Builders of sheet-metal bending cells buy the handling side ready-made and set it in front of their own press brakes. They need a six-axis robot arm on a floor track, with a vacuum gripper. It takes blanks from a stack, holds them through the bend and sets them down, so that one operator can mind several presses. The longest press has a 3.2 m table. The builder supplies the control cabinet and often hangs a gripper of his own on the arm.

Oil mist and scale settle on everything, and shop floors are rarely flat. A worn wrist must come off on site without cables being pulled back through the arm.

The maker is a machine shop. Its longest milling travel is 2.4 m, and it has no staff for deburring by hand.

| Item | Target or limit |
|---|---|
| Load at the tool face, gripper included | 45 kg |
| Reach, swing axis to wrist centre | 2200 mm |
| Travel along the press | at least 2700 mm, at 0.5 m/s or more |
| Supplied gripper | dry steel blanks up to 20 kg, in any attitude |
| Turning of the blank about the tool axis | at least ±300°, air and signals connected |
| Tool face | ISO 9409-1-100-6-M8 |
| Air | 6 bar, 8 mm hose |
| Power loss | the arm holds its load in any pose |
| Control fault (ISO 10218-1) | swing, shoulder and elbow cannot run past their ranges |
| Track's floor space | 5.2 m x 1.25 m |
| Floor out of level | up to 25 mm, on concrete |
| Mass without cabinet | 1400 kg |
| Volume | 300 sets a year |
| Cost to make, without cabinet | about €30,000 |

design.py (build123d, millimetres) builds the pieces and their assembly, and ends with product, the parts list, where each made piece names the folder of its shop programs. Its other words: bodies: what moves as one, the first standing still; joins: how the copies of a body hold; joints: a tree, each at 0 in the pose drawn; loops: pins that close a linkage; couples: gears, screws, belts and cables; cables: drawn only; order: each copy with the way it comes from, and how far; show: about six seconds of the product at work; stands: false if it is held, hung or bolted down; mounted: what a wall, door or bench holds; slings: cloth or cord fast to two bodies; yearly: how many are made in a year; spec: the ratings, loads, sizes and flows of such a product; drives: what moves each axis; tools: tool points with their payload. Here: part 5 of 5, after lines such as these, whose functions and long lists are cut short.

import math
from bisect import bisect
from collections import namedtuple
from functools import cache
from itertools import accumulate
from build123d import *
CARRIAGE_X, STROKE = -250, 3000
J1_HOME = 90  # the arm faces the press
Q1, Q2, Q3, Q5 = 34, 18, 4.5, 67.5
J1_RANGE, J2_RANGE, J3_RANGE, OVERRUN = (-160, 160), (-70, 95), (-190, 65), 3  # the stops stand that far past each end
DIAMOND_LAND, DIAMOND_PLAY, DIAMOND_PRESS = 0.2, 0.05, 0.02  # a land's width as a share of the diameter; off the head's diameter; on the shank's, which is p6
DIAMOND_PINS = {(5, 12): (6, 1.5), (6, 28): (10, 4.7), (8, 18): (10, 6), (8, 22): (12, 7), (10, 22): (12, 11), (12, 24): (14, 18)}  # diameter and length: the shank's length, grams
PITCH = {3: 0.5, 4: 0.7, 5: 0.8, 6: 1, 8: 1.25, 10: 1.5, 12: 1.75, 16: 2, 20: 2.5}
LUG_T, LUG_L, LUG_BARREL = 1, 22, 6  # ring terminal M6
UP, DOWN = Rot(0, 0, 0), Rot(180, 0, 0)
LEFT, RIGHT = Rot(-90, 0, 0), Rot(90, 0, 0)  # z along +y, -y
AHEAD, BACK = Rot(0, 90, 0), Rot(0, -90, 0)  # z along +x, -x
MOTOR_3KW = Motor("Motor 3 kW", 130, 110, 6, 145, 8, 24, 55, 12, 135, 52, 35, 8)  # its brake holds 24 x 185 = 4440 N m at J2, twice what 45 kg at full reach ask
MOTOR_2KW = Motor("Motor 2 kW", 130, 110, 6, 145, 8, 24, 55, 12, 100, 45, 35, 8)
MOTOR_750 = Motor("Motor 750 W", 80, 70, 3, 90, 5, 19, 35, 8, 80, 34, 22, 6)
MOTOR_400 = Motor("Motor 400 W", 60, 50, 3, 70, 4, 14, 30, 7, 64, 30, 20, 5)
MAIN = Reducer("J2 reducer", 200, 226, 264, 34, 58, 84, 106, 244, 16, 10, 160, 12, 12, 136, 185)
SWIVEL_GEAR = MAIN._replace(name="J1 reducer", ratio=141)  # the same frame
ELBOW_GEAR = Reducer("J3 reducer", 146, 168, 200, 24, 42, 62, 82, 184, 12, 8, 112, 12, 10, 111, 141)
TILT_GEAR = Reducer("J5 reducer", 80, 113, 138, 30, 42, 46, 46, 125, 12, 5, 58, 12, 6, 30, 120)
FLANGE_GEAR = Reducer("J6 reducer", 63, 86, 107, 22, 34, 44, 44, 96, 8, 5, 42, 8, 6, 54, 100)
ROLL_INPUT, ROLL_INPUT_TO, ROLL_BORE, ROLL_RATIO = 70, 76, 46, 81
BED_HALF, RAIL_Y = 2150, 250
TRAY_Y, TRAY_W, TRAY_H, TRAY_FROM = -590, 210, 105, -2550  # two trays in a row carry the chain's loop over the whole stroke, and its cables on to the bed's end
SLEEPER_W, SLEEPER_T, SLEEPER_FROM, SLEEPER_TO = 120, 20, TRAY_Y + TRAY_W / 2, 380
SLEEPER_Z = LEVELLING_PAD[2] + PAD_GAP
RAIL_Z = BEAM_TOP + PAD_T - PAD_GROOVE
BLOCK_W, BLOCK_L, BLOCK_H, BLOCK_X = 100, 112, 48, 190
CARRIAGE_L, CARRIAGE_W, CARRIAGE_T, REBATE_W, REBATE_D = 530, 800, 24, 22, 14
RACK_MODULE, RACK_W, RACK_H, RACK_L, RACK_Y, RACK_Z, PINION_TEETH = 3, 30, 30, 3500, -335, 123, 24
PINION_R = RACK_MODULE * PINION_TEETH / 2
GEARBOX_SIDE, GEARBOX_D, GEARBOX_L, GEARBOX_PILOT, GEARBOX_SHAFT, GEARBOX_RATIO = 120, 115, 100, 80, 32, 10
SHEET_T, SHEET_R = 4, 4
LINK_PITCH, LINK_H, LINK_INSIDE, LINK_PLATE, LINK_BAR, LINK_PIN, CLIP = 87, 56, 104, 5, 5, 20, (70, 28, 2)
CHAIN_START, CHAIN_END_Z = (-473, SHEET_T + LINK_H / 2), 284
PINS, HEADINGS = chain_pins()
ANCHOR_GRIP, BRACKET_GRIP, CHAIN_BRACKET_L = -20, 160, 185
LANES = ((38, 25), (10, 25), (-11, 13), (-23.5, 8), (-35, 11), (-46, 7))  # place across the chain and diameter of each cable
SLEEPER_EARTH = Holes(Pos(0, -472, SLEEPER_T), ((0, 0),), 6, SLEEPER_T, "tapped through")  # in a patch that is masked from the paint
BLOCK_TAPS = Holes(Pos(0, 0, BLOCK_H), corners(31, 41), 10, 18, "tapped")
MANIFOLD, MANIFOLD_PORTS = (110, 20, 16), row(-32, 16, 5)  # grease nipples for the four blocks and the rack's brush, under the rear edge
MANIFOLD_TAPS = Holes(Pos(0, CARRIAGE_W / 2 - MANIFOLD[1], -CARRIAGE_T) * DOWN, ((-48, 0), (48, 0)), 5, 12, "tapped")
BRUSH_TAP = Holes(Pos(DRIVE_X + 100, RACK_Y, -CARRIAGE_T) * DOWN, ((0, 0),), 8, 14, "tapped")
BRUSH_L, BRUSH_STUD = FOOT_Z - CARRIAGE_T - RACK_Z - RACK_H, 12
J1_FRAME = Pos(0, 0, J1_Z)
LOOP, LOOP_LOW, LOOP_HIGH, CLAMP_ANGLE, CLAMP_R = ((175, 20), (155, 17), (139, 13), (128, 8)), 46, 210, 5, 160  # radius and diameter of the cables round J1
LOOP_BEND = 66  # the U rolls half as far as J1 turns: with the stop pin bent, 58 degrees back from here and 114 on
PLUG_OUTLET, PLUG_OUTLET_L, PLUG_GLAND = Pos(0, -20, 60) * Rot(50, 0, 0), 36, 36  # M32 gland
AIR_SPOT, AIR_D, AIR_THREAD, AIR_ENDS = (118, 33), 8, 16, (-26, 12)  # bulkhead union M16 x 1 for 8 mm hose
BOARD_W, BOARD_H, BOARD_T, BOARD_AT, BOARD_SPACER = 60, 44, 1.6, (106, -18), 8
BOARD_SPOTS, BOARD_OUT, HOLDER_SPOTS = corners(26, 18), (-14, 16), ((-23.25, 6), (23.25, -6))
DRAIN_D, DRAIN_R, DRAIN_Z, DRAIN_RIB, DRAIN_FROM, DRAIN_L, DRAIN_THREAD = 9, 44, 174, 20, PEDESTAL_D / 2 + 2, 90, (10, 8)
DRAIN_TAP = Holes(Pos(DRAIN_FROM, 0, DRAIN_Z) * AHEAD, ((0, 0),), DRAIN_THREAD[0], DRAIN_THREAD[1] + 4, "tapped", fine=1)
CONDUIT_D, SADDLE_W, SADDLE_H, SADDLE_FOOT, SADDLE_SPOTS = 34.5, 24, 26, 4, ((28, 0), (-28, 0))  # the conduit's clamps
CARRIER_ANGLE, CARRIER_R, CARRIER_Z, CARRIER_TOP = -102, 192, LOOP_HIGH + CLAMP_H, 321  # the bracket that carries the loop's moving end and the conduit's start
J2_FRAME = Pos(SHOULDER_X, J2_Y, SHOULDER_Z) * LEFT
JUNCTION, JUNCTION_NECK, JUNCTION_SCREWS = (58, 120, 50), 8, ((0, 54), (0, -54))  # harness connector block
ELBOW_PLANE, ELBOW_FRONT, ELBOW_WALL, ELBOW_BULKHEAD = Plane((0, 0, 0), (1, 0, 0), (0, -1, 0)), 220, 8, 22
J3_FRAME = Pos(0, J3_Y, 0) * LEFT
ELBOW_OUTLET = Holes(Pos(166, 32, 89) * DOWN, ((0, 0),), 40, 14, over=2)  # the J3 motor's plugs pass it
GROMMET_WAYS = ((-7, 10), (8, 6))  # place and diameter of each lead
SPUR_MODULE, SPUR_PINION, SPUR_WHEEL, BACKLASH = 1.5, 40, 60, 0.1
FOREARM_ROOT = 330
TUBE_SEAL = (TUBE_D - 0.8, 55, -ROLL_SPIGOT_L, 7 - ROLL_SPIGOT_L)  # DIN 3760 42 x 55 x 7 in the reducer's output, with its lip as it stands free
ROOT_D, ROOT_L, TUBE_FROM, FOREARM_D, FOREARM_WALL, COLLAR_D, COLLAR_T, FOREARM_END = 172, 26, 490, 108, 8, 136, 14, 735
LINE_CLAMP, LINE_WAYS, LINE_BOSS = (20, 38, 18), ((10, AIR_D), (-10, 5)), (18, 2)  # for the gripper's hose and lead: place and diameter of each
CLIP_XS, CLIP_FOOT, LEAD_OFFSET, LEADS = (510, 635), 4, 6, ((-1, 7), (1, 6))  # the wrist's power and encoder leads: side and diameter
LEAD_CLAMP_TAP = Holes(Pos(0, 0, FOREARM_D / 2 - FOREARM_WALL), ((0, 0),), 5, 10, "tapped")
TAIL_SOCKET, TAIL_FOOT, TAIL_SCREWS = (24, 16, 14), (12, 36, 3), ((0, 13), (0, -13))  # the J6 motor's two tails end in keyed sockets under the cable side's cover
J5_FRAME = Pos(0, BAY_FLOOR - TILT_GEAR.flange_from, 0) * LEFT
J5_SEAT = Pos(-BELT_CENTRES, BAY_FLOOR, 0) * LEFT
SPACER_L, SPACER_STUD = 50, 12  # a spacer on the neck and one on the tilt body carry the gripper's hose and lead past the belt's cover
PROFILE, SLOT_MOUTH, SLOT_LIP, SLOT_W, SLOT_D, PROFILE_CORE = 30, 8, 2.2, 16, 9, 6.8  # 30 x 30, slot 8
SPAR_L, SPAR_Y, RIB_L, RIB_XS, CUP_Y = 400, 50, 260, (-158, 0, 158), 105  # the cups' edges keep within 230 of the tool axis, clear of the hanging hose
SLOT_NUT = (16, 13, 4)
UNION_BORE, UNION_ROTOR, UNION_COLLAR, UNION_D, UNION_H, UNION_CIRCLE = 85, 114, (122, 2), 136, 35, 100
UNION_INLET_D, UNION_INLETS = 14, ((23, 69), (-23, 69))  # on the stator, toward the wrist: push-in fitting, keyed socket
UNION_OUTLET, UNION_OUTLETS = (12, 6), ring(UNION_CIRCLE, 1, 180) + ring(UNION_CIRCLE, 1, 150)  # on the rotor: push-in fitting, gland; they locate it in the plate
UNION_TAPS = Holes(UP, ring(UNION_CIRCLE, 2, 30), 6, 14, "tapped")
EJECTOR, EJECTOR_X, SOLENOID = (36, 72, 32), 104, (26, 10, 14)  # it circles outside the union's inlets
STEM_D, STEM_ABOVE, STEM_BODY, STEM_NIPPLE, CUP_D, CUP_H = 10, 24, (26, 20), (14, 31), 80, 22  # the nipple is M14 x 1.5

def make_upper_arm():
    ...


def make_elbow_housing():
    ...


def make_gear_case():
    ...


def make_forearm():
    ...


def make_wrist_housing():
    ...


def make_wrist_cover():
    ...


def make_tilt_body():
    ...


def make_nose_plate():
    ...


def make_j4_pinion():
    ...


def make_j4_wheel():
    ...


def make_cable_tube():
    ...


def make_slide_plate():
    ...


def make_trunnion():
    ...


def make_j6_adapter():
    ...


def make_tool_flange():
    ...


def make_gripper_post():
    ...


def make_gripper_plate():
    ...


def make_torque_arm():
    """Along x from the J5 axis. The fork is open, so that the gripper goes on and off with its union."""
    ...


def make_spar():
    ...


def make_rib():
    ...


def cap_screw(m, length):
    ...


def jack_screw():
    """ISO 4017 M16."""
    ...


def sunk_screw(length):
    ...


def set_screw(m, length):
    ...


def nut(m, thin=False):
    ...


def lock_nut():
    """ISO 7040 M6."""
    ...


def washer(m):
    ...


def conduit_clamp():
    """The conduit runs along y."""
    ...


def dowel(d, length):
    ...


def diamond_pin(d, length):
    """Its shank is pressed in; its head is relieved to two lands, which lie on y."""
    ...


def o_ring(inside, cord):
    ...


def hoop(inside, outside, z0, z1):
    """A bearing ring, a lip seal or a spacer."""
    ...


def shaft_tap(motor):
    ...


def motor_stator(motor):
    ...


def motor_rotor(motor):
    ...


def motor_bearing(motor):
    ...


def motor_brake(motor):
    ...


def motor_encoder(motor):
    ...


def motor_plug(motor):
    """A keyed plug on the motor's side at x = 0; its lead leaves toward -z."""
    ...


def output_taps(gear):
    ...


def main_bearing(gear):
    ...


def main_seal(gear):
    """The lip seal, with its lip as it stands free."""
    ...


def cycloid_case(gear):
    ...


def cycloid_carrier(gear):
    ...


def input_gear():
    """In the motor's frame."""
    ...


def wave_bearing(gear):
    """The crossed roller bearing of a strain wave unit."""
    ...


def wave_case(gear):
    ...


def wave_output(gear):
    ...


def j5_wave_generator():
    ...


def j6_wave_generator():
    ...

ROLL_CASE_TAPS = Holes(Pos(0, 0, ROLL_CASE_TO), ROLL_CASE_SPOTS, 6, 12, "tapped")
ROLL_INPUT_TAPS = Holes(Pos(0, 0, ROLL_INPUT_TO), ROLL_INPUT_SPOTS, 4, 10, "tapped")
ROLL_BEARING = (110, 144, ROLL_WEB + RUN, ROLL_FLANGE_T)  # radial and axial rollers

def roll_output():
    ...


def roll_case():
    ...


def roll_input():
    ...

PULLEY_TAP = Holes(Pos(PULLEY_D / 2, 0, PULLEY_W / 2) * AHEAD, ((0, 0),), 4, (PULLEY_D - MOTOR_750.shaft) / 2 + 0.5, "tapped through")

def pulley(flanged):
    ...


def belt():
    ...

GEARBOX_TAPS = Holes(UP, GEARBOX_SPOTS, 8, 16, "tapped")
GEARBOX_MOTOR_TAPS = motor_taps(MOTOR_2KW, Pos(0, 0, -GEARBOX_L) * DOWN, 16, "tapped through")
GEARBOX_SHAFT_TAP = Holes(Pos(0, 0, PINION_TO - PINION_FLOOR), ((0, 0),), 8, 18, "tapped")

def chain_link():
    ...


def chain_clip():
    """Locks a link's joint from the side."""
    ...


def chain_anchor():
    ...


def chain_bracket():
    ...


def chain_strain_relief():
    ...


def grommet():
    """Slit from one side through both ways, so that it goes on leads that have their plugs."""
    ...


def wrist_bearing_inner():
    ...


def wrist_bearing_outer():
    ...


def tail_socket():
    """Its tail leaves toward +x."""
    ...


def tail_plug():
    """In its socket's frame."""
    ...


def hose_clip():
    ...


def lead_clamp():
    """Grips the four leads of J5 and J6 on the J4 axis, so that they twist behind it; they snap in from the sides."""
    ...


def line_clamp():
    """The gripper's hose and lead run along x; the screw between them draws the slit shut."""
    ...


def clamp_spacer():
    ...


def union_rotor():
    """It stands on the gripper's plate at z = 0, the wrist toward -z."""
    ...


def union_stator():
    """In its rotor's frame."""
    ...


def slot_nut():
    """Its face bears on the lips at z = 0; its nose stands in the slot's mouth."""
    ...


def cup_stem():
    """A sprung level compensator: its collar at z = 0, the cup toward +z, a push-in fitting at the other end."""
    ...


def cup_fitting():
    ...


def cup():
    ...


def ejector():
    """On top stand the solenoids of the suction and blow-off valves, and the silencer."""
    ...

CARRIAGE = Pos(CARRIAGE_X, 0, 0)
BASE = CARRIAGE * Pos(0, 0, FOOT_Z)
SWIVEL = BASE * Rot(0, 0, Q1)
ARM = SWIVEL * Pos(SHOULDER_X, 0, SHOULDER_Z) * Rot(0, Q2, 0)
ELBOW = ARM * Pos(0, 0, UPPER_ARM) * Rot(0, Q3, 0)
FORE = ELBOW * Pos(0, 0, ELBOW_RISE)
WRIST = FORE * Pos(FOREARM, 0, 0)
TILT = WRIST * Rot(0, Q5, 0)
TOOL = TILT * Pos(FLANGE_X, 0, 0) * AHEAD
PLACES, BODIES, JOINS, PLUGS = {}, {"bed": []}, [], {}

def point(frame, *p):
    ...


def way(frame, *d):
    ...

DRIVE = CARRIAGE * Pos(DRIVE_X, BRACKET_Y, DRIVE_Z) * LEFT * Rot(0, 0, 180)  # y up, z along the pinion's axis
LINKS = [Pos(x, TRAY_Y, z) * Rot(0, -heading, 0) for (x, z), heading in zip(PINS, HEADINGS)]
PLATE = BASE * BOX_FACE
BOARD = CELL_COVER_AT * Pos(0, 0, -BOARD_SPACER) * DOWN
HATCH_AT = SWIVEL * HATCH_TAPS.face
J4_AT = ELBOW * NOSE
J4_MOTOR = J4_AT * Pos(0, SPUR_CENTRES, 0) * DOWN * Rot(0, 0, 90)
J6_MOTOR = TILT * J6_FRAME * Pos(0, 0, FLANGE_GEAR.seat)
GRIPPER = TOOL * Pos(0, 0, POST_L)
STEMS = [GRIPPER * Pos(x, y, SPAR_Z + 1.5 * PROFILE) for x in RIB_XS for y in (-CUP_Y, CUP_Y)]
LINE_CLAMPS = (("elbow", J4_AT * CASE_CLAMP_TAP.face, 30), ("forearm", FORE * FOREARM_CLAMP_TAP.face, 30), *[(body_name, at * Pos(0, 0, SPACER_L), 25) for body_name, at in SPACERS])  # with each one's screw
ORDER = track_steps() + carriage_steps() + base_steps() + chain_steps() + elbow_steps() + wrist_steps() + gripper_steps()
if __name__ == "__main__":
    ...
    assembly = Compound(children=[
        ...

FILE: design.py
        *[at * input_gear() for at in PLACES["J1 reducer input gear"]],  # J1 reducer input gear
        *[at * make_upper_arm() for at in PLACES["Upper arm"]],  # Upper arm
        *[at * conduit_clamp() for at in PLACES["Conduit clamp"]],  # Conduit clamp
        *[at * cycloid_case(MAIN) for at in PLACES["J2 reducer case"]],  # J2 reducer case
        *[at * cycloid_carrier(MAIN) for at in PLACES["J2 reducer carrier"]],  # J2 reducer carrier
        *[at * main_seal(MAIN) for at in PLACES["J2 reducer seal"]],  # J2 reducer seal
        *[at * main_bearing(MAIN) for at in PLACES["J2 reducer bearing"]],  # J2 reducer bearing
        *[at * input_gear() for at in PLACES["J2 reducer input gear"]],  # J2 reducer input gear
        *[at * chain_anchor() for at in PLACES["Chain anchor"]],  # Chain anchor
        *[at * chain_strain_relief() for at in PLACES["Chain strain relief"]],  # Chain strain relief
        *[at * chain_link() for at in PLACES["Chain link"]],  # Chain link
        *[at * chain_clip() for at in PLACES["Chain clip"]],  # Chain clip
        *[at * chain_bracket() for at in PLACES["Chain bracket"]],  # Chain bracket
        *[at * make_elbow_housing() for at in PLACES["Elbow housing"]],  # Elbow housing
        *[at * cycloid_case(ELBOW_GEAR) for at in PLACES["J3 reducer case"]],  # J3 reducer case
        *[at * cycloid_carrier(ELBOW_GEAR) for at in PLACES["J3 reducer carrier"]],  # J3 reducer carrier
        *[at * main_seal(ELBOW_GEAR) for at in PLACES["J3 reducer seal"]],  # J3 reducer seal
        *[at * main_bearing(ELBOW_GEAR) for at in PLACES["J3 reducer bearing"]],  # J3 reducer bearing
        *[at * grommet() for at in PLACES["Grommet"]],  # Grommet
        *[at * input_gear() for at in PLACES["J3 reducer input gear"]],  # J3 reducer input gear
        *[at * roll_case() for at in PLACES["J4 reducer case"]],  # J4 reducer case
        *[at * roll_output() for at in PLACES["J4 reducer output"]],  # J4 reducer output
        *[at * hoop(*ROLL_BEARING) for at in PLACES["J4 reducer bearing"]],  # J4 reducer bearing
        *[at * roll_input() for at in PLACES["J4 reducer input"]],  # J4 reducer input
        *[at * motor_stator(MOTOR_750) for at in PLACES["Motor 750 W stator"]],  # Motor 750 W stator
        *[at * motor_rotor(MOTOR_750) for at in PLACES["Motor 750 W rotor"]],  # Motor 750 W rotor
        *[at * motor_bearing(MOTOR_750) for at in PLACES["Motor 750 W bearing"]],  # Motor 750 W bearing
        *[at * motor_brake(MOTOR_750) for at in PLACES["Motor 750 W brake"]],  # Motor 750 W brake
        *[at * motor_encoder(MOTOR_750) for at in PLACES["Motor 750 W encoder"]],  # Motor 750 W encoder
        *[at * motor_plug(MOTOR_750) for at in PLACES["Motor 750 W plug"]],  # Motor 750 W plug
        *[at * make_j4_pinion() for at in PLACES["J4 pinion"]],  # J4 pinion
        *[at * make_nose_plate() for at in PLACES["Nose plate"]],  # Nose plate
        *[at * make_cable_tube() for at in PLACES["Cable tube"]],  # Cable tube
        *[at * hoop(*TUBE_SEAL) for at in PLACES["Tube seal"]],  # Tube seal
        *[at * make_forearm() for at in PLACES["Forearm"]],  # Forearm
        *[at * make_gear_case() for at in PLACES["J4 gear case"]],  # J4 gear case
        *[at * make_j4_wheel() for at in PLACES["J4 wheel"]],  # J4 wheel
        *[at * lead_clamp() for at in PLACES["Lead clamp"]],  # Lead clamp
        *[at * hose_clip() for at in PLACES["Hose clip"]],  # Hose clip
        *[at * line_clamp() for at in PLACES["Line clamp"]],  # Line clamp
        *[at * wave_case(TILT_GEAR) for at in PLACES["J5 reducer case"]],  # J5 reducer case
        *[at * wave_output(TILT_GEAR) for at in PLACES["J5 reducer output"]],  # J5 reducer output
        *[at * wave_bearing(TILT_GEAR) for at in PLACES["J5 reducer bearing"]],  # J5 reducer bearing
        *[at * j5_wave_generator() for at in PLACES["J5 reducer input"]],  # J5 reducer input
        *[at * make_trunnion() for at in PLACES["Trunnion"]],  # Trunnion
        *[at * wrist_bearing_inner() for at in PLACES["Wrist bearing inner ring"]],  # Wrist bearing inner ring
        *[at * wrist_bearing_outer() for at in PLACES["Wrist bearing outer ring"]],  # Wrist bearing outer ring
        *[at * make_wrist_housing() for at in PLACES["Wrist housing"]],  # Wrist housing
        *[at * make_tilt_body() for at in PLACES["Tilt body"]],  # Tilt body
        *[at * wave_case(FLANGE_GEAR) for at in PLACES["J6 reducer case"]],  # J6 reducer case
        *[at * wave_output(FLANGE_GEAR) for at in PLACES["J6 reducer output"]],  # J6 reducer output
        *[at * wave_bearing(FLANGE_GEAR) for at in PLACES["J6 reducer bearing"]],  # J6 reducer bearing
        *[at * make_j6_adapter() for at in PLACES["J6 adapter"]],  # J6 adapter
        *[at * motor_stator(MOTOR_400) for at in PLACES["Motor 400 W stator"]],  # Motor 400 W stator
        *[at * motor_rotor(MOTOR_400) for at in PLACES["Motor 400 W rotor"]],  # Motor 400 W rotor
        *[at * motor_bearing(MOTOR_400) for at in PLACES["Motor 400 W bearing"]],  # Motor 400 W bearing
        *[at * motor_brake(MOTOR_400) for at in PLACES["Motor 400 W brake"]],  # Motor 400 W brake
        *[at * motor_encoder(MOTOR_400) for at in PLACES["Motor 400 W encoder"]],  # Motor 400 W encoder
        *[at * motor_plug(MOTOR_400) for at in PLACES["Motor 400 W plug"]],  # Motor 400 W plug
        *[at * j6_wave_generator() for at in PLACES["J6 reducer input"]],  # J6 reducer input
        *[at * make_tool_flange() for at in PLACES["Tool flange"]],  # Tool flange
        *[at * pulley(True) for at in PLACES["Pulley"]],  # Pulley
        *[at * pulley(False) for at in PLACES["Plain pulley"]],  # Plain pulley
        *[at * make_slide_plate() for at in PLACES["Slide plate"]],  # Slide plate
        *[at * belt() for at in PLACES["Belt"]],  # Belt
        *[at * make_wrist_cover() for at in PLACES["Wrist cover"]],  # Wrist cover
        *[at * tail_socket() for at in PLACES["Tail socket"]],  # Tail socket
        *[at * tail_plug() for at in PLACES["Tail plug"]],  # Tail plug
        *[at * make_spar() for at in PLACES["Spar"]],  # Spar
        *[at * slot_nut() for at in PLACES["Slot nut"]],  # Slot nut
        *[at * make_gripper_plate() for at in PLACES["Gripper plate"]],  # Gripper plate
        *[at * ejector() for at in PLACES["Ejector"]],  # Ejector
        *[at * make_rib() for at in PLACES["Rib"]],  # Rib
        *[at * cup_stem() for at in PLACES["Cup stem"]],  # Cup stem
        *[at * cup() for at in PLACES["Cup"]],  # Cup
        *[at * cup_fitting() for at in PLACES["Cup fitting"]],  # Cup fitting
        *[at * make_gripper_post() for at in PLACES["Gripper post"]],  # Gripper post
        *[at * union_rotor() for at in PLACES["Rotary union rotor"]],  # Rotary union rotor
        *[at * union_stator() for at in PLACES["Rotary union stator"]],  # Rotary union stator
        *[at * make_torque_arm() for at in PLACES["Torque arm"]],  # Torque arm
        *[at * clamp_spacer() for at in PLACES["Clamp spacer"]],  # Clamp spacer
        *[at * dowel(5, 12) for at in PLACES["Dowel 5x12"]],  # Dowel 5x12
        *[at * dowel(6, 28) for at in PLACES["Dowel 6x28"]],  # Dowel 6x28
        *[at * dowel(12, 24) for at in PLACES["Dowel 12x24"]],  # Dowel 12x24
        *[at * dowel(12, 28) for at in PLACES["Dowel 12x28"]],  # Dowel 12x28
        *[at * diamond_pin(5, 12) for at in PLACES["Diamond pin 5x12"]],  # Diamond pin 5x12
        *[at * diamond_pin(6, 28) for at in PLACES["Diamond pin 6x28"]],  # Diamond pin 6x28
        *[at * diamond_pin(8, 18) for at in PLACES["Diamond pin 8x18"]],  # Diamond pin 8x18
        *[at * diamond_pin(8, 22) for at in PLACES["Diamond pin 8x22"]],  # Diamond pin 8x22
        *[at * diamond_pin(10, 22) for at in PLACES["Diamond pin 10x22"]],  # Diamond pin 10x22
        *[at * diamond_pin(12, 24) for at in PLACES["Diamond pin 12x24"]],  # Diamond pin 12x24
        *[at * lock_nut() for at in PLACES["Lock nut M6"]],  # Lock nut M6
        *[at * nut(10) for at in PLACES["Nut M10"]],  # Nut M10
        *[at * nut(16) for at in PLACES["Nut M16"]],  # Nut M16
        *[at * nut(16, True) for at in PLACES["Nut M16x1"]],  # Nut M16x1
        *[at * o_ring(46, 1.5) for at in PLACES["O-ring 46x1.5"]],  # O-ring 46x1.5
        *[at * o_ring(54, 1.5) for at in PLACES["O-ring 54x1.5"]],  # O-ring 54x1.5
        *[at * o_ring(74, 1.5) for at in PLACES["O-ring 74x1.5"]],  # O-ring 74x1.5
        *[at * o_ring(85, 3) for at in PLACES["O-ring 85x3"]],  # O-ring 85x3
        *[at * o_ring(107, 2) for at in PLACES["O-ring 107x2"]],  # O-ring 107x2
        *[at * o_ring(128, 3) for at in PLACES["O-ring 128x3"]],  # O-ring 128x3
        *[at * o_ring(163, 3) for at in PLACES["O-ring 163x3"]],  # O-ring 163x3
        *[at * o_ring(221, 3) for at in PLACES["O-ring 221x3"]],  # O-ring 221x3
        *[at * set_screw(10, 10) for at in PLACES["Plug M10x10"]],  # Plug M10x10
        *[at * set_screw(12, 12) for at in PLACES["Plug M12x12"]],  # Plug M12x12
        *[at * cap_screw(3, 6) for at in PLACES["Screw M3x6"]],  # Screw M3x6
        *[at * cap_screw(4, 8) for at in PLACES["Screw M4x8"]],  # Screw M4x8
        *[at * cap_screw(4, 10) for at in PLACES["Screw M4x10"]],  # Screw M4x10
        *[at * cap_screw(4, 12) for at in PLACES["Screw M4x12"]],  # Screw M4x12
        *[at * cap_screw(4, 25) for at in PLACES["Screw M4x25"]],  # Screw M4x25
        *[at * cap_screw(5, 8) for at in PLACES["Screw M5x8"]],  # Screw M5x8
        *[at * cap_screw(5, 10) for at in PLACES["Screw M5x10"]],  # Screw M5x10
        *[at * cap_screw(5, 12) for at in PLACES["Screw M5x12"]],  # Screw M5x12
        *[at * cap_screw(5, 14) for at in PLACES["Screw M5x14"]],  # Screw M5x14
        *[at * cap_screw(5, 16) for at in PLACES["Screw M5x16"]],  # Screw M5x16
        *[at * cap_screw(5, 20) for at in PLACES["Screw M5x20"]],  # Screw M5x20
        *[at * cap_screw(5, 25) for at in PLACES["Screw M5x25"]],  # Screw M5x25
        *[at * cap_screw(5, 35) for at in PLACES["Screw M5x35"]],  # Screw M5x35
        *[at * cap_screw(5, 40) for at in PLACES["Screw M5x40"]],  # Screw M5x40
        *[at * cap_screw(6, 8) for at in PLACES["Screw M6x8"]],  # Screw M6x8
        *[at * cap_screw(6, 12) for at in PLACES["Screw M6x12"]],  # Screw M6x12
        *[at * cap_screw(6, 16) for at in PLACES["Screw M6x16"]],  # Screw M6x16
        *[at * cap_screw(6, 20) for at in PLACES["Screw M6x20"]],  # Screw M6x20
        *[at * cap_screw(6, 25) for at in PLACES["Screw M6x25"]],  # Screw M6x25
        *[at * cap_screw(6, 30) for at in PLACES["Screw M6x30"]],  # Screw M6x30
        *[at * cap_screw(6, 40) for at in PLACES["Screw M6x40"]],  # Screw M6x40
        *[at * cap_screw(6, 55) for at in PLACES["Screw M6x55"]],  # Screw M6x55
        *[at * cap_screw(8, 16) for at in PLACES["Screw M8x16"]],  # Screw M8x16
        *[at * cap_screw(8, 20) for at in PLACES["Screw M8x20"]],  # Screw M8x20
        *[at * cap_screw(8, 25) for at in PLACES["Screw M8x25"]],  # Screw M8x25
        *[at * cap_screw(8, 30) for at in PLACES["Screw M8x30"]],  # Screw M8x30
        *[at * cap_screw(8, 35) for at in PLACES["Screw M8x35"]],  # Screw M8x35
        *[at * cap_screw(8, 40) for at in PLACES["Screw M8x40"]],  # Screw M8x40
        *[at * cap_screw(8, 55) for at in PLACES["Screw M8x55"]],  # Screw M8x55
        *[at * cap_screw(10, 30) for at in PLACES["Screw M10x30"]],  # Screw M10x30
        *[at * cap_screw(10, 40) for at in PLACES["Screw M10x40"]],  # Screw M10x40
        *[at * cap_screw(12, 45) for at in PLACES["Screw M12x45"]],  # Screw M12x45
        *[at * cap_screw(12, 50) for at in PLACES["Screw M12x50"]],  # Screw M12x50
        *[at * cap_screw(16, 55) for at in PLACES["Screw M16x55"]],  # Screw M16x55
        *[at * cap_screw(20, 50) for at in PLACES["Screw M20x50"]],  # Screw M20x50
        *[at * jack_screw() for at in PLACES["Hexagon screw M16x70"]],  # Hexagon screw M16x70
        *[at * sunk_screw(20) for at in PLACES["Countersunk screw M6x20"]],  # Countersunk screw M6x20
        *[at * sunk_screw(35) for at in PLACES["Countersunk screw M6x35"]],  # Countersunk screw M6x35
        *[at * set_screw(4, 12) for at in PLACES["Set screw M4x12"]],  # Set screw M4x12
        *[at * set_screw(5, 8) for at in PLACES["Set screw M5x8"]],  # Set screw M5x8
        *[at * set_screw(8, 12) for at in PLACES["Set screw M8x12"]],  # Set screw M8x12
        *[at * washer(5) for at in PLACES["Washer M5"]],  # Washer M5
        *[at * washer(6) for at in PLACES["Washer M6"]],  # Washer M6
    ])

# ---------------------------------------------------------------- product
ORANGE, BLACK = "#f59a1e paint", "#1b1b1d paint"
STEEL, IRON, CAST_ALU, ALU = "mild steel S235", "ductile iron", "aluminium A356", "aluminium 6061-T6"


def made(material, finish, *names):
    return {name: {"folder": name.lower().replace(" ", "_").replace("-", "_"), "material": material, "finish": finish} for name in names}


def thread(male, d, start, end, fine=None):
    return {"male": male, "d": d, "pitch": fine or PITCH[d], "from": list(start), "to": list(end)}


def tapped(*patterns):
    return [thread(False, h.d, point(h.face, x, y, 0), point(h.face, x, y, -h.depth)) for h in patterns for x, y in h.spots]


def unit(name, sold_as, **parts):
    """The parts of one bought unit: (grams, material, finish, threads)."""
    return {f"{name} {part.replace('_', ' ')}".strip(): {"bought": sold_as, "grams": grams, "material": material, "finish": finish, **({"threads": rest[0]} if rest else {})}
            for part, (grams, material, finish, *rest) in parts.items()}


def bought(name, sold_as, *data):
    return unit(name, sold_as, **{"": data})


def motor_parts(motor, rating, holds, grams):
    return unit(motor.name, f"AC servo motor {rating}, with shaft seal, 24 V brake of {holds} N m and 23-bit absolute encoder",
                stator=(0.54 * grams, "steel", BLACK), rotor=(0.24 * grams, "steel", "steel", tapped(shaft_tap(motor))), bearing=(0.015 * grams, "steel", "steel"),
                brake=(0.15 * grams, "steel", BLACK), encoder=(0.03 * grams, "PBT-GF30", "black plastic"), plug=(0.005 * grams, "zinc", "nickel" if motor.side > 100 else "black plastic"))


def cycloid_parts(gear, rating, grams):
    return unit(gear.name, f"cycloidal reducer {rating}, {gear.ratio}:1, with input gear", case=(0.28 * grams, "steel", ORANGE), carrier=(0.66 * grams, "steel", "steel", tapped(output_taps(gear))),
                bearing=(0.02 * grams, "steel", "chrome"), seal=(0.002 * grams, "rubber FKM", "brown rubber"), input_gear=(380, "steel", "steel"))


def wave_parts(gear, size, grams):
    return unit(gear.name, f"strain wave reducer size {size}, {gear.ratio}:1", case=(0.6 * grams, "steel", "blackened steel"), output=(0.22 * grams, "steel", "steel", tapped(output_taps(gear))),
                bearing=(0.08 * grams, "steel", "chrome"), input=(0.1 * grams, "steel", "steel"))


# Long open cut edges are broken 0.3 on the machine and small pieces are tumbled; short ends, and edges that no spindle reaches, are brushed by hand at an outside shop before the coat.
# Cap screws are class 12.9, tightened as 8.8 in the aluminium castings, which are T6; all but the earth screws go in with threadlocker, as do the set screws and the clamp spacers.
# The grease plugs go in with thread sealant, and the wrist's covers and the J4 gear case on flange sealant.
STANDARD = {"Screw": "ISO4762", "Hexagon screw": "ISO4017", "Countersunk screw": "ISO10642", "Set screw": "ISO4026", "Plug": "ISO4026", "Dowel": "ISO2338", "O-ring": "ORING"}
CONNECTOR = "heavy-duty connector 10B with earthed frame for three modules, keyed, with latch and M32 gland"
NIPPLE_THREAD = (STEM_NIPPLE[0], (0, 0, STEM_BODY[1]), (0, 0, STEM_NIPPLE[1]), 1.5)
PIECES = {
    **made(STEEL, BLACK, "Sleeper", "Beam", "Tie", "Splice plate", "End plate", "Rail pad", "Rack strip", "Buffer post", "Levelling pad", "Chain tray", "Tray lid", "Guide wall", "Glide shelf", "Bellows frame", "Drive bracket", "Stop dog"),
    **made(STEEL, "steel", "Drive shim"), **made(STEEL, "blackened steel", "Torque arm"), **made("structural steel S355", ORANGE, "Stop pin"),
    **made(STEEL, ORANGE, "Carriage", "Hood", "Chain arm", "Connector plate", "Cell cover", "Hatch", "Loop guide", "Harness bracket"),
    **made(IRON, ORANGE, "Base", "Swivel", "Upper arm"),
    **made(CAST_ALU, ORANGE, "Elbow housing", "J4 gear case", "Forearm", "Wrist housing", "Wrist cover", "Tilt body"),
    **made(ALU, ORANGE, "Nose plate"), **made(ALU, "aluminium", "Slide plate", "J6 adapter"), **made(ALU, "black anodised aluminium", "Gripper post", "Gripper plate"),
    **made("aluminium 6063-T6", "#55585c anodised aluminium", "Spar", "Rib"), **made("case-hardening steel 16MnCr5", "steel", "J4 pinion", "J4 wheel"),
    **made("steel C45", "blackened steel", "Trunnion"), **made("steel C45", "steel", "Cable tube"), **made("alloy steel 42CrMo4", "blackened steel", "Tool flange"), **made("FR4", "green", "Back-up board"),
    **motor_parts(MOTOR_3KW, "400 V 3 kW 14.3 N m, to 3000 rpm", 24, 13600), **motor_parts(MOTOR_2KW, "400 V 2 kW 9.55 N m, to 3000 rpm", 16, 10200),
    **motor_parts(MOTOR_750, "400 V 750 W 2.39 N m, to 5000 rpm", 3.2, 3100), **motor_parts(MOTOR_400, "400 V 400 W 1.27 N m, to 5000 rpm", 1.5, 1500),
    **cycloid_parts(SWIVEL_GEAR, "2200 N m", 32000), **cycloid_parts(MAIN, "2200 N m", 32000),
    **cycloid_parts(ELBOW_GEAR, "1000 N m", 13500), **wave_parts(TILT_GEAR, 32, 3000), **wave_parts(FLANGE_GEAR, 25, 1500),
    **unit("J4 reducer", f"hollow cycloidal reducer size 170, {ROLL_RATIO}:1, tilting moment 2000 N m", case=(3000, "steel", "blackened steel", tapped(ROLL_CASE_TAPS)), output=(3600, "steel", "blackened steel"),
           bearing=(1450, "steel", "chrome"), input=(1100, "steel", "steel", tapped(ROLL_INPUT_TAPS))),
    **bought("Tube seal", "radial shaft seal DIN 3760 42 x 55 x 7", 12, "rubber FKM", "brown rubber"),
    **unit("Track gearbox", f"planetary gearbox size 120, {GEARBOX_RATIO}:1, 3 arcmin, splined shaft", case=(4600, "steel", "dark grey paint", tapped(GEARBOX_TAPS, GEARBOX_MOTOR_TAPS)),
           output=(1500, "steel", "steel", tapped(GEARBOX_SHAFT_TAP)), input=(550, "steel", "steel")),

    **bought("Rack", "ground rack, module 3", 20500, "steel", "steel"), **bought("Rack pinion", "hardened and ground pinion, module 3, 24 teeth, splined DIN 5480", 800, "steel", "steel"),
    **bought("Grease manifold", "grease manifold, five nipples, for 4 mm lines", 100, "aluminium", "aluminium"), **bought("Rack brush", "lubricating brush with M8 stud", 40, "PA6", "black plastic", [thread(True, 8, (0, 0, 0), (0, 0, -BRUSH_STUD))]),
    **{name: piece for (d, length), (_, grams) in DIAMOND_PINS.items()
       for name, piece in bought(f"Diamond pin {d}x{length}", f"diamond locating pin, hardened and ground, shank {d} p6, head {d - DIAMOND_PLAY:g}, {length} long", grams, "steel", "steel").items()},
    **bought("Contact washer", "serrated contact washer M6", 1.3, "steel", "zinc steel"),
    **unit("Rail", "linear guide size 35, rail with flanged ball blocks", **{"": (24000, "steel", "steel")}, block=(1560, "steel", "steel", tapped(BLOCK_TAPS))),
    **unit("Chain", "drag chain 45 x 100, bend radius 150", link=(190, "PA6-GF30", "black plastic"), clip=(5, "PA6", "#f08a24 plastic"), anchor=(300, "PA6-GF30", "black plastic"), bracket=(450, "PA6-GF30", "grey plastic"),
           strain_relief=(50, "PA6-GF30", "black plastic")),
    **bought("Lead clamp", "stand-off snap-in cable clamp, four ways, with M5 insert", 24, "PA6", "black plastic", tapped(LEAD_CLAMP_TAP)), **bought("Line clamp", "twin line clamp 8 and 5 mm", 12, "PA6", "black plastic"),
    **bought("Conduit clamp", "clamp for 34.5 mm conduit, with hinged cap", 24, "PA6", "black plastic"), **bought("Earth lug", "ring terminal M6, 6 mm2", 3, "copper", "tin"),
    **bought("Harness clamp", "cable clamp, four ways, with hinged and latched cap", 30, "PA6", "black plastic"), **bought("Grommet", "split grommet, two ways, for a 40 mm hole", 20, "rubber NBR", "black rubber"),
    **bought("Left bellows", "way cover bellows 800 wide, 38 pleats with stiffeners, 3500 drawn out", 3400, "fabric", "#3c3a3c fabric"), **bought("Right bellows", "way cover bellows 800 wide, 38 pleats with stiffeners, 3500 drawn out", 3400, "fabric", "#3c3a3c fabric"),
    **bought("Buffer", "polyurethane buffer 50 x 45 with M10 stud", 120, "TPU", "yellow rubber", [thread(True, 10, (0, 0, 0), (0, 0, -14))]),
    **bought("Drain pipe", f"grease line extension M10 x 1, male and female, {DRAIN_L} long", 95, "steel", "zinc steel",
             [thread(male, DRAIN_THREAD[0], (0, 0, z), (0, 0, z - DRAIN_THREAD[1]), DRAIN_TAP.fine) for male, z in ((True, 0), (False, DRAIN_L))]),
    **bought("Drain plug", "taper plug DIN 906 M10 x 1", 4, "steel", "zinc steel", [thread(True, DRAIN_THREAD[0], (0, 0, 0), (0, 0, -DRAIN_THREAD[1]), DRAIN_TAP.fine)]),
    **bought("Socket", CONNECTOR, 220, "aluminium", "grey paint"), **bought("Harness plug", CONNECTOR, 290, "aluminium", "grey paint"),
    **unit("Tail", "servo lead connector, nine poles, 630 V 7 A, keyed, with latch", socket=(9, "PBT-GF30", "black plastic"), plug=(8, "PBT-GF30", "black plastic")),
    **bought("Air union", "bulkhead push-in union M16 x 1 for 8 mm hose", 40, "brass", "nickel", [thread(True, AIR_THREAD, (0, 0, 0), (0, 0, AIR_ENDS[0] + 4), 1)]),
    **bought("Board spacer", "hexagon spacer M3 x 8, male and female", 2, "brass", "brass", [thread(True, 3, (0, 0, 0), (0, 0, -SHEET_T)), thread(False, 3, (0, 0, BOARD_SPACER), (0, 0, 2))]),
    **bought("Harness junction", "harness connector block, nine contact modules and an air module, keyed", 380, "PBT-GF30", "black plastic"),
    **bought("Eye bolt", "lifting eye bolt DIN 580 M16", 290, "steel", "zinc steel", [thread(True, 16, (0, 0, 0), (0, 0, -27))]), **bought("Hose clip", "hose saddle 10 mm", 5, "PA6", "black plastic"),
    **bought("Pulley", "timing pulley HTD 5M, 36 teeth, bore 19 with keyway", 95, "aluminium", "aluminium", tapped(PULLEY_TAP)), **bought("Belt", "timing belt HTD 580-5M-12", 28, "rubber CR", "black rubber"),
    **bought("Plain pulley", "timing pulley HTD 5M, 36 teeth, no flanges, bore 19 with keyway", 90, "aluminium", "aluminium", tapped(PULLEY_TAP)),
    **unit("Wrist bearing", "ball bearing 6819-2RS C3", inner_ring=(120, "steel", "steel"), outer_ring=(180, "steel", "steel")),
    **bought("Slot nut", "T-slot nut M6, slot 8", 6, "steel", "zinc steel", [thread(False, 6, (0, 0, 1.8), (0, 0, -SLOT_NUT[2]))]),
    **bought("Cup stem", "sprung level compensator M10, 10 mm stroke, with flow check valve and M14 x 1.5 nipple", 90, "aluminium", "#e4e4e4 plastic",
             [thread(True, STEM_D, (0, 0, 0), (0, 0, 12 - PROFILE - STEM_ABOVE)), thread(True, *NIPPLE_THREAD)]),
    **unit("Cup", "bellows suction cup 80 mm for sheet metal, vulcanised on an M14 x 1.5 fitting", **{"": (23, "rubber NBR", "#1f4fa8 rubber")}, fitting=(6, "aluminium", "aluminium", [thread(False, *NIPPLE_THREAD)])),
    **bought("Ejector", "compact vacuum ejector with 24 V suction valve, open without current, 24 V blow-off valve, closed without current, check valve and vacuum switch", 220, "aluminium", "dark grey plastic"),
    **unit("Rotary union", f"through-bore rotary union with slip rings, bore {UNION_BORE}: one air way for 8 mm hose, 10 bar; six rings, 24 V 2 A; 60 rpm",
           rotor=(450, "aluminium", "black anodised aluminium", tapped(UNION_TAPS)), stator=(450, "aluminium", "black anodised aluminium")),
    **bought("Clamp spacer", f"hexagon spacer M6 x {SPACER_L}, male and female", 34, "steel", "zinc steel",
             [thread(male, 6, (0, 0, z), (0, 0, z - SPACER_STUD)) for male, z in ((True, 0), (False, SPACER_L))]),
    "Washer M5": {"bought": "ISO7089 M5"}, **bought("Washer M6", "thick washer DIN 7349 M6", 4.6, "steel", "zinc steel"),
    "Lock nut M6": {"bought": "ISO7040 M6"}, "Nut M10": {"bought": "ISO4035 M10"}, "Nut M16x1": {"bought": "ISO4035 M16x1"}, "Nut M16": {"bought": "ISO4032 M16"},
    **{name: {"bought": f"{STANDARD[kind]} {name.rpartition(' ')[2]}"} for name in PLACES if (kind := name.rpartition(" ")[0]) in STANDARD},
}
for painted_over in ("Screw M12x50", "Screw M10x40", "Screw M8x55", "Screw M6x25", "Screw M5x20", "Screw M5x12"):
    PIECES[painted_over]["finish"] = ORANGE


def hinge(name, on, moves, frame, limits=None, now=0):
    """A hinge about the frame's z; its limits count from the robot's zero, where it stands at now."""
    return {"name": name, "type": "hinge", "on": on, "moves": moves, "at": point(frame, 0, 0, 0), "axis": way(frame), **({"range": [v - now for v in limits]} if limits else {})}


BENDS = [a - b for a, b in zip([180, *HEADINGS], HEADINGS)]
JOINTS = [
    {"name": "track", "type": "slide", "on": "bed", "moves": "carriage", "at": point(CARRIAGE, 0, 0, RAIL_Z), "axis": [1, 0, 0], "range": [-STROKE / 2 - CARRIAGE_X, STROKE / 2 - CARRIAGE_X]},
    hinge("J1", "carriage", "swivel", SWIVEL * J1_FRAME, J1_RANGE, Q1 - J1_HOME), hinge("J2", "swivel", "upper arm", ARM * LEFT, J2_RANGE, Q2),
    hinge("J3", "upper arm", "elbow", ELBOW * LEFT, J3_RANGE, Q3), hinge("J4", "elbow", "forearm", FORE * Pos(FOREARM_ROOT, 0, 0) * AHEAD, (-180, 180)),
    hinge("J5", "forearm", "tilt", WRIST * LEFT, (-120, 120), Q5), hinge("J6", "tilt", "flange", TOOL, (-360, 360)),
    hinge("track pinion", "carriage", "track pinion", DRIVE), hinge("track rotor", "carriage", "track rotor", DRIVE),
    hinge("J1 rotor", "swivel", "J1 rotor", SWIVEL * J1_FRAME * Pos(0, 0, MAIN.seat)), hinge("J2 rotor", "swivel", "J2 rotor", SWIVEL * J2_FRAME * Pos(0, 0, MAIN.seat)),
    hinge("J3 rotor", "elbow", "J3 rotor", ELBOW * J3_FRAME * Pos(0, 0, ELBOW_GEAR.seat)), hinge("J4 input", "elbow", "J4 input", J4_AT), hinge("J4 rotor", "elbow", "J4 rotor", J4_MOTOR * DOWN),
    hinge("J5 input", "forearm", "J5 input", WRIST * J5_FRAME), hinge("J5 rotor", "forearm", "J5 rotor", WRIST * J5_SEAT), hinge("J6 rotor", "tilt", "J6 rotor", J6_MOTOR * DOWN),
    *[hinge(f"pin {k}", f"link {k - 1}" if k > 1 else "bed", f"link {k}", at * LEFT, (0 if k < 15 else -8, 33), bend) | {"limp": True} for k, (at, bend) in enumerate(zip(LINKS, BENDS), 1)],
]


def geared(follows, drive, ratio, follower, driver, sold_as_one=True):
    return {"follows": follows, "drive": drive, "ratio": ratio, "between": [follower, driver], **({"unit": True} if sold_as_one else {})}


def drive(joint, motor, copy, rated, peak, speed):
    return {"joint": joint, "by": [f"{motor.name} stator-{copy}", f"{motor.name} rotor-{copy}"], "rated": rated, "peak": peak, "speed": speed, "brake": True}


def travel(links):
    return {"track": 2 * LINK_PITCH * links, **{f"pin {k + 1}": BENDS[k + links] - BENDS[k] for k in range(21)}}


def cable(d, finish, *stations):
    """stations: (body, place) along the way; a Location is a place whose z gives the direction there."""
    at = [Vector(p.position if isinstance(p, Location) else p) for _, p in stations]
    unit_step = lambda i, j: (at[j] - at[i]).normalized()
    heading = [Vector(way(p)) if isinstance(p, Location) else (unit_step(max(k - 1, 0), max(k, 1)) + unit_step(min(k, len(at) - 2), min(k + 1, len(at) - 1))).normalized() for k, (_, p) in enumerate(stations)]
    return {"d": d, "finish": finish, "through": [[name, [round(v, 1) for v in p], [round(v, 3) for v in h]] for (name, _), p, h in zip(stations, at, heading)]}


def via(body_name, frame, *points):
    return [(body_name, point(frame, *p)) for p in points]


def into(body_name, axis, k):
    """The end of a lead in a motor's power (0) or encoder (1) plug."""
    return (body_name, PLUGS[axis][k] * DOWN)


def chained(k, finish, *onward):
    """A cable that comes through its lane of the drag chain."""
    lane, d = LANES[k]
    stations = [("bed", Pos(CHAIN_START[0] + 200, TRAY_Y + lane, CHAIN_START[1]) * BACK)]
    stations += [(f"link {n}", at * Pos(LINK_PITCH / 2, lane, 0) * AHEAD) for n, at in enumerate(LINKS, 1) if n % 3 == 1 or n > 12]
    return cable(d, finish, *stations, ("carriage", Pos(PINS[-1][0] + BRACKET_GRIP + 5, TRAY_Y + lane, CHAIN_END_Z) * AHEAD), *onward)


def looped(k, finish, start, tail, rise, end):
    """From the connector plate to the clamp on the base's floor, up in a U that rolls as J1 turns, back over the guide to the swivel's clamp, and up to the junction."""
    (r, d), low, high = LOOP[k], LOOP_LOW, LOOP_HIGH
    bend, moving = math.degrees((high - low) / 2 / r), Q1 + CARRIER_ANGLE
    along = lambda angle, z, heading: BASE * Rot(0, 0, angle) * Pos(r, 0, z) * heading
    turn = [along(LOOP_BEND + bend * math.sin(math.radians(a)), low + (high - low) * math.sin(math.radians(a / 2)) ** 2, Rot(a - 90, 0, 0)) for a in range(0, 181, 45)]
    lower = [along(a, low, LEFT) for a in (CLAMP_ANGLE - 4, CLAMP_ANGLE + 4, (CLAMP_ANGLE + LOOP_BEND) / 2)] + turn[:3]
    upper = turn[3:] + [along(moving + a, high, RIGHT) for a in (100, 68, 36, 4, -4)]
    return cable(d, finish, start, *via("carriage", BASE, *tail), *[("carriage", at) for at in lower], *[("swivel", at) for at in upper], *via("swivel", SWIVEL, *rise), ("swivel", HATCH_AT * Pos(*end, -JUNCTION[2])))


def plug_inlet(k):
    return ("carriage", PLACES["Socket"][k] * PLUG_OUTLET * Pos(0, 0, PLUG_OUTLET_L) * DOWN)


def socket_back(k):
    return ("carriage", PLACES["Socket"][k] * Pos(0, 0, -16) * DOWN)


def from_junction(x, y):
    return ("swivel", HATCH_AT * Pos(x, y, JUNCTION_NECK))


def from_conduit(x, z):
    return ("elbow", CONDUIT_END * Pos(x, z, 0))


def through_grommet(k):
    return [("elbow", ELBOW * ELBOW_OUTLET.face * Pos(GROMMET_WAYS[k][0], 0, z)) for z in (-12, 3)]


def tail_end(k, x):
    return ("forearm", PLACES["Tail socket"][k] * Pos(x * TAIL_SOCKET[0], 0, TAIL_SOCKET[2] / 2) * AHEAD)


def to_wrist(axis, k, start, in_elbow, in_wrist):
    """The power (0) or encoder (1) lead of J5 or J6, through the cable tube and the forearm's clamp to its plug."""
    (side, d), y = LEADS[k], LEAD_OFFSET if axis == "J5" else -LEAD_OFFSET
    straight = [(name, FORE * Pos(x, y, side * LEAD_OFFSET) * AHEAD) for name, x in (("elbow", ELBOW_FRONT - 8), ("forearm", FOREARM_ROOT + 20), ("forearm", FOREARM_END - 20))]
    return cable(d, (ORANGE_LEAD, SIGNAL_LEAD)[k], start, *via("elbow", ELBOW, *in_elbow), *straight, *via("forearm", WRIST, *in_wrist), into("forearm", axis, k) if axis == "J5" else tail_end(k, -1.5))


def motor_tail(k, in_wrist, in_tilt):
    """From its socket through the trunnion to the J6 motor."""
    return cable(LEADS[k][1], (ORANGE_LEAD, SIGNAL_LEAD)[k], tail_end(k, 0.5), *via("forearm", WRIST, *in_wrist), *via("tilt", TILT, *in_tilt), into("tilt", "J6", k))


def coil(frame, turns, pitch, phase):
    """Places along a coiled line about the frame's z."""
    lean = math.degrees(math.atan2(pitch, math.tau * COIL_R))
    return [frame * Rot(0, 0, 90 * k) * Pos(COIL_R, 0, pitch * (k / 4 + phase)) * Rot(lean - 90, 0, 0) for k in range(round(4 * turns) + 1)]


def dressed(k, finish, start, *leaving):
    """The gripper's hose or lead, clamped to elbow, forearm, wrist and tilt body, as far as the union's stator. The coil under the forearm takes up J4, a bow beside the wrist J5; the spare turns hang behind the gripper's reach."""
    side, d = LINE_WAYS[k]
    first, second, third, fourth = ([(name, at * Pos(s * LINE_CLAMP[0] / 2, side, LINE_CLAMP[2] / 2) * AHEAD) for s in (-1, 1)] for name, at, _ in LINE_CLAMPS)
    under, hanging = ([("forearm", at) for at in coil(FORE * frame, turns, pitch, k / 2)] for frame, turns, pitch in COILS)
    rising, bow = (("forearm", WRIST * at * Pos(side, 0, 0)) for at in (LINE_RISE, LINE_BOW))
    inlet = GRIPPER * Pos(*UNION_INLETS[k], -UNION_H)
    inward = Pos((fourth[1][1].position - inlet.position) / 2) * inlet * RIGHT
    return cable(d, finish, start, *via("elbow", FORE, *leaving), *first, *via("elbow", FORE, (326 - side / 2, -50 - side / 2, -94)), *under, *second, *hanging, rising, *third, bow, *fourth,
                 ("tilt", inward), ("tilt", inlet))


def to_ejector(k, finish):
    """From the union's rotor between the spars, and round the plate's end."""
    side, d = LINE_WAYS[k]
    port = GRIPPER * Pos(EJECTOR_X + EJECTOR[0] / 2, -side, -EJECTOR_PORT_Z)
    under = [GRIPPER * Pos(x, y, 2 * LINE_BEND - EJECTOR_PORT_Z) * AHEAD for x, y in ((UNION_OUTLETS[k][0] + LINE_BEND, UNION_OUTLETS[k][1] / 2), (EJECTOR_X + EJECTOR[0] / 2, -side))]
    return cable(d, finish, *[("flange", at) for at in (GRIPPER * Pos(*UNION_OUTLETS[k], UNION_OUTLET[1]), *under, port * Pos(LINE_BEND, 0, LINE_BEND) * DOWN, port * BACK)])


def greased(k, end, *between):
    """A line from the manifold, under the carriage."""
    start = BASE * MANIFOLD_TAPS.face * Pos(MANIFOLD_PORTS[k][0], MANIFOLD[1] / 2, MANIFOLD[2] / 2) * LEFT
    level = BASE * Pos(0, 0, -CARRIAGE_T - MANIFOLD[2] / 2)
    return cable(4, GREY, ("carriage", start), *via("carriage", level, *[(x, y, 0) for x, y in between]), ("carriage", level * end))


def to_earth(body_name, k):
    return (body_name, PLACES["Earth lug"][k] * Pos(LUG_L, 0, LUG_BARREL / 2) * BACK)


def held(body_name, clamp):
    return [(body_name, clamp * Pos(0, 0, s * SADDLE_W / 2)) for s in (-1, 1)]


SWIVEL_CLAMP, LOW_CLAMP, HIGH_CLAMP, ELBOW_CLAMP = (at * Pos(0, 0, SADDLE_H) * LEFT for at in PLACES["Conduit clamp"])
COIL_R, COILS = 26, ((Pos(360, -28, -126) * Rot(0, 85, 0) * Rot(0, 0, -90), 6.5, 26), (Pos(632, -38, -90) * Rot(0, 160, 0) * Rot(0, 0, 180), 6.5, 23))  # axis, turns and pitch of each
LINE_RISE, LINE_BOW, LINE_BEND, EJECTOR_PORT_Z = Pos(-420, 60, -150) * Rot(-25, 0, 0), Pos(-120, 130, 58) * AHEAD, 26, 20  # the way up to the wrist's clamp, and the crest of the bow across J5
CONDUIT_END = ELBOW * Pos((ELBOW.inverse() * ELBOW_CLAMP).position) * LEFT * Pos(0, 0, SADDLE_W / 2 + 2)
GREY, ORANGE_LEAD, SIGNAL_LEAD, DARK, EARTH = "#c9c7c8 plastic", "#e07a1e rubber", "#2e2e30 rubber", "black rubber", "#7fb32a plastic"

# Supply: the cabinet (left out) takes 3 x 380 V, 8 kVA, and holds the main contactor, the seven drives with their overload trips, the 24 V supply and the safety board.
#   Motor rail: each drive's 400 V output; 3 kW 8 A (24 A peak) on 2.5 mm2, 2 kW 5.5 A (17 A) on 1.5 mm2, 750 W 2.2 A (7 A) and 400 W 1.3 A (4 A) on 0.5 mm2.
#   Brake rail: 24 V 8 A, one output of the safety board for each motor, on two cores of its power lead.
#   Encoder rail: 5 V 1.5 A from the drives, on each motor's encoder lead; its battery pair has 3.4 V from the back-up board (the track's cell is in the cabinet).
#   Tool rail: 24 V 1 A from two outputs, to the ejector's suction valve, which current closes, and to its blow-off valve, which current opens; both are switched on to let the blank go; its vacuum switch is on an input; air at 6 bar.
#   The tool lead's five cores cross J6 on five of the rotary union's six rings of 2 A, the air in its one way.
#   Track motor: its own power and encoder leads in the drag chain.
#   Socket 1: motors and brakes of J1 to J3, each on a module of 3 x 40 A 690 V and 4 x 10 A.
#   Socket 2: six encoders and the tool lead, 41 contacts on three signal modules of 17.
#   Socket 3: motors and brakes of J4 to J6, each on a module of 6 x 16 A 500 V.
#   From each socket one cable runs round J1 to the junction, which feeds J1 and J2 and the conduit to the elbow; that carries the leads of J3 to J6, the tool lead and the air.
#   The leads of J5 and J6 end in plugs under the wrist's cable-side cover, so that the wrist comes off with its drives in place.
#   Earth: bed, base and upper arm have a lead and a screw each; the carriage and the other links are earthed through their motors' power leads and bare seats. The gripper has only 24 V.
#   The stop buttons on cabinet and pendant open both channels of the safety board: the drives brake the axes, then it takes their torque off and drops the brakes (stop category 1).
CABLES = [
    chained(0, GREY, *via("carriage", CARRIAGE, (-270, -535, 288), (-160, -460, 294), (-118, -397, 292)), plug_inlet(0)),
    chained(1, GREY, *via("carriage", CARRIAGE, (-240, -570, 286), (-100, -485, 292), (-44, -402, 292)), plug_inlet(1)),
    chained(2, DARK, *via("carriage", CARRIAGE, (-230, -600, 276), (-60, -530, 274), (36, -430, 286)), plug_inlet(2)),
    chained(3, DARK, *via("carriage", CARRIAGE, (-220, -612, 274), (-30, -548, 272), (100, -440, 286), (118, -340, 366)), ("carriage", PLATE * Pos(*AIR_SPOT, SHEET_T + AIR_ENDS[1]) * DOWN)),
    chained(4, ORANGE_LEAD, *via("carriage", CARRIAGE, (-262, -628, 283), (-170, -640, 272), (-110, -654, 252), (-58, -650, 249)), into("carriage", "track", 0)),
    chained(5, ORANGE_LEAD, *via("carriage", CARRIAGE, (-250, -644, 282), (-176, -660, 268), (-112, -664, 226), (-56, -650, 210)), into("carriage", "track", 1)),
    looped(0, DARK, socket_back(0), [(-85, -182, 81), (-31, -154, 63), (62, -148, 47), (140, -103, 44)], [(-129, -109, 207), (-182, -44, 237)], (-15, -30)),
    looped(1, DARK, socket_back(1), [(-7, -180, 84), (53, -137, 71), (125, -85, 52)], [(-111, -101, 204), (-168, -33, 221)], (-6, 2)),
    looped(2, DARK, socket_back(2), [(59, -180, 89), (84, -130, 83), (124, -65, 59)], [(-101, -89, 206), (-157, -14, 216)], (2, 30)),
    looped(3, "blue rubber", ("carriage", PLATE * Pos(*AIR_SPOT, SHEET_T + AIR_ENDS[0]) * DOWN), [(116, -142, 108), (118, -75, 79)], [(-93, -82, 207), (-137, -20, 217), (-157, 10, 246)], (21, 20)),
    cable(4, EARTH, ("bed", Pos(100, SLEEPER_EARTH.face.position.Y, SLEEPER_Z + SLEEPER_T + 4) * BACK), to_earth("bed", 0)),
    cable(4, EARTH, ("carriage", PLACES["Socket"][0] * Pos(0, -26, -16) * DOWN), *via("carriage", BASE, (-116, -176, 50), (-128, -128, 36), (-116, -118, 30)), to_earth("carriage", 1)),
    cable(4, EARTH, *via("upper arm", ARM, (20, -190, 766), (-6, -157, 775), (-15, -142, 764)), to_earth("upper arm", 2)),
    cable(5, DARK, ("carriage", BOARD * Pos(*BOARD_OUT, BOARD_T + 7)), *via("carriage", BASE, (74, -204, 50), (20, -200, 52), (-12, -204, 58)), ("carriage", PLACES["Socket"][1] * Pos(0, -26, -16))),
    *[cable(d, finish, from_junction(0, y), *via("swivel", SWIVEL, (-168, y, 384), (-112, -s * 19.5, 430)), into("swivel", "J1", k))
      for k, (d, finish, y, s) in enumerate(((11, ORANGE_LEAD, -26, 1), (7, GREY, -14, -1)))],
    cable(11, ORANGE_LEAD, from_junction(0, 26), *via("swivel", SWIVEL, (-170, 60, 396), (-80, 122, 420), (40, 100, 500), (104, 106, 562)), into("swivel", "J2", 0)),
    cable(7, GREY, from_junction(0, 14), *via("swivel", SWIVEL, (-164, 46, 400), (-80, 104, 412), (44, 90, 474), (106, 110, 528)), into("swivel", "J2", 1)),
    cable(CONDUIT_D, GREY, ("swivel", HATCH_AT * Pos(0, 12 - JUNCTION[1] / 2, -34) * Rot(108, 0, 0)), *via("swivel", SWIVEL, (-150, -121, 280)), *held("swivel", SWIVEL_CLAMP * DOWN),
          *via("swivel", SWIVEL, (64, -176, 304), (137, -186, 349), (201, -194, 413)), *via("upper arm", ARM, (27, -190, -39)), *held("upper arm", LOW_CLAMP), *via("upper arm", ARM, (0, -170, 300), (0, -160, 560)),
          *held("upper arm", HIGH_CLAMP), *via("upper arm", ARM, (24, -188, 790)), *via("elbow", ELBOW, (140, -214, -10), (187, -214, 77), (188, -175, 150), (176, -116, 187)), held("elbow", ELBOW_CLAMP)[0], ("elbow", CONDUIT_END)),
    cable(10, ORANGE_LEAD, from_conduit(-5, 8), *via("elbow", ELBOW, (163, 11, 159)), *through_grommet(0), *via("elbow", ELBOW, (140, 36, 16), (104, 58, -14)), into("elbow", "J3", 0)),
    cable(6, SIGNAL_LEAD, from_conduit(4, 11), *via("elbow", ELBOW, (173, 10, 155)), *through_grommet(1), *via("elbow", ELBOW, (156, 50, 42), (106, 70, 22)), into("elbow", "J3", 1)),
    cable(7, ORANGE_LEAD, from_conduit(-10, -1), *via("elbow", ELBOW, (141, -5, 184), (79, 3, 152), (51, -11, 181), (76, -15, 214)), into("elbow", "J4", 0)),
    cable(6, SIGNAL_LEAD, from_conduit(-8, -8), *via("elbow", ELBOW, (148, 3, 187), (84, 22, 152), (56, 15, 185), (82, 11, 213)), into("elbow", "J4", 1)),
    to_wrist("J5", 0, from_conduit(10, 4), [(186, -12, 183)], [(-276, 20, 4)]),
    to_wrist("J5", 1, from_conduit(3, -3), [(182, -8, 194)], [(-276, 22, 18)]),
    to_wrist("J6", 0, from_conduit(3, 4), [(182, -18, 182)], [(-301, -21, -12), (-265, -46, -20), (-222, -74, -23)]),
    to_wrist("J6", 1, from_conduit(10, -4), [(187, -17, 194)], [(-300, -21, 13), (-265, -46, 21), (-222, -74, 23)]),
    motor_tail(0, [(-56, -101, -10), (-14, -85, -6)], [(-8, -66, -2), (-30, -20, 13)]),
    motor_tail(1, [(-56, -101, 10), (-16, -83, 4)], [(-11, -67, 7), (-21, -21, 23)]),
    dressed(0, "#77787c rubber", from_conduit(-3, -1), (151, 0, -6), (103, -20, -30), (113, -96, -43), (155, -106, -77), (199, -66, -102)),
    dressed(1, DARK, from_conduit(-11, 6), (136, -16, -9), (106, -44, -32), (118, -96, -52), (153, -103, -84), (193, -57, -107)),
    to_ejector(0, "#77787c rubber"), to_ejector(1, DARK),
    *[greased(2 + 2 * s, Pos(s * (BLOCK_X - BLOCK_L / 2), RAIL_Y, 0) * Rot(0, 90 * s, 0)) for s in (-1, 1)],
    *[greased(2 + s, Pos(s * (BLOCK_X - BLOCK_L / 2), -RAIL_Y, 0) * Rot(0, 90 * s, 0), (66 * s, 40), (80 * s, -200)) for s in (-1, 1)],
    greased(2, Pos(BRUSH_TAP.face.position.X, RACK_Y + 8.5, 0) * RIGHT, (-54, 0)),
    *[cable(6, DARK, ("flange", GRIPPER * Pos(EJECTOR_X + x / 16, s * (EJECTOR[1] / 2 - 13), -22) * Rot(-90 * s, 0, 0)),
            *via("flange", GRIPPER, (EJECTOR_X + x / 8 + (x - EJECTOR_X) / 8, s * 80, -18), ((EJECTOR_X + 3 * x) / 4, s * 98, -16)), ("flange", at * Pos(0, 0, -PROFILE - STEM_ABOVE)))
      for at, (x, s) in zip(STEMS, [(x, s) for x in RIB_XS for s in (-1, 1)])],
]

product = {
    "name": "Press brake tending robot on a floor track",
    "yearly": 300,
    "pieces": PIECES,
    "bodies": BODIES,
    "joins": JOINS,
    "joints": JOINTS,
    "loops": [{"between": [f"link {len(LINKS)}", "carriage"], "at": [PINS[-1][0], TRAY_Y, PINS[-1][1]], "axis": [0, 1, 0]}],
    "couples": [
        geared("track pinion", "track", math.degrees(1 / PINION_R), "Rack pinion-1", "Rack-1", False),
        geared("track rotor", "track pinion", GEARBOX_RATIO, "Track gearbox input-1", "Track gearbox output-1"),
        geared("J1 rotor", "J1", -SWIVEL_GEAR.ratio, "J1 reducer input gear-1", "J1 reducer carrier-1"),
        geared("J2 rotor", "J2", MAIN.ratio, "J2 reducer input gear-1", "J2 reducer carrier-1"),
        geared("J3 rotor", "J3", -ELBOW_GEAR.ratio, "J3 reducer input gear-1", "J3 reducer carrier-1"),
        geared("J4 input", "J4", -ROLL_RATIO, "J4 reducer input-1", "J4 reducer output-1"),
        geared("J4 rotor", "J4 input", -SPUR_WHEEL / SPUR_PINION, "J4 pinion-1", "J4 wheel-1", False),
        geared("J5 input", "J5", -TILT_GEAR.ratio, "J5 reducer input-1", "J5 reducer output-1"),
        {"follows": "J5 rotor", "drive": "J5 input", "between": ["Pulley-1", "Plain pulley-1"], "belt": "Belt-1"},
        geared("J6 rotor", "J6", -FLANGE_GEAR.ratio, "J6 reducer input-1", "J6 reducer output-1")],
    # Rated: the motor's rated torque through its gearing at 0.7 to 0.9, or the reducer's rating if that is less. No speed asks more than the motor's top speed.
    "drives": [drive("track", MOTOR_2KW, 1, 2400, 7000, 600), drive("J1", MOTOR_3KW, 1, 1600, 4800, 125), drive("J2", MOTOR_3KW, 2, 2200, 5500, 95), drive("J3", MOTOR_2KW, 2, 1000, 2500, 125),
               drive("J4", MOTOR_750, 1, 210, 600, 210), drive("J5", MOTOR_750, 2, 178, 440, 200), drive("J6", MOTOR_400, 1, 87, 200, 280)],
    "tools": [{"on": "Tool flange-1", "at": point(TOOL, 0, 0, 0), "payload_kg": 45}],
    "slings": [["Left bellows-1", "bed", "carriage"], ["Right bellows-1", "bed", "carriage"]],
    "cables": CABLES,
    "order": ORDER,
    "show": [
        {"move": {**travel(1), "J1": -60, "J2": 8, "J3": 6, "J5": -14, "J6": 40}, "seconds": 0.8},
        {"move": {**travel(2), "J1": -102, "J2": 44, "J3": 2, "J5": -46, "J6": 90}, "seconds": 1.1},
        {"move": {**travel(1), "J1": -50, "J2": -8, "J3": 16, "J5": -8, "J6": 30}, "seconds": 1},
        {"move": {**travel(0), "J1": 60, "J2": -14, "J3": 42, "J5": -28, "J6": -60}, "seconds": 1.4},
        {"move": {"J2": -6, "J3": 16, "J4": 35, "J5": -62}, "seconds": 1},
        {"move": {"J1": 0, "J2": 0, "J3": 0, "J4": 0, "J5": 0, "J6": 0}, "seconds": 1}],
    "stands": False,
    "mounted": [f"Sleeper-{k + 1}" for k in range(len(PLACES["Sleeper"]))],  # by the site's M16 floor anchors
    "spec": {"grams": 1200000,
             "flows": [{"of": "air", "bar": 6, "in": point(PLATE, *AIR_SPOT, SHEET_T + AIR_ENDS[1] - 1), "out": point(PLATE, *AIR_SPOT, SHEET_T + AIR_ENDS[0] + 1), "bore": 5}]},  # through the union; from there on it is hose
}
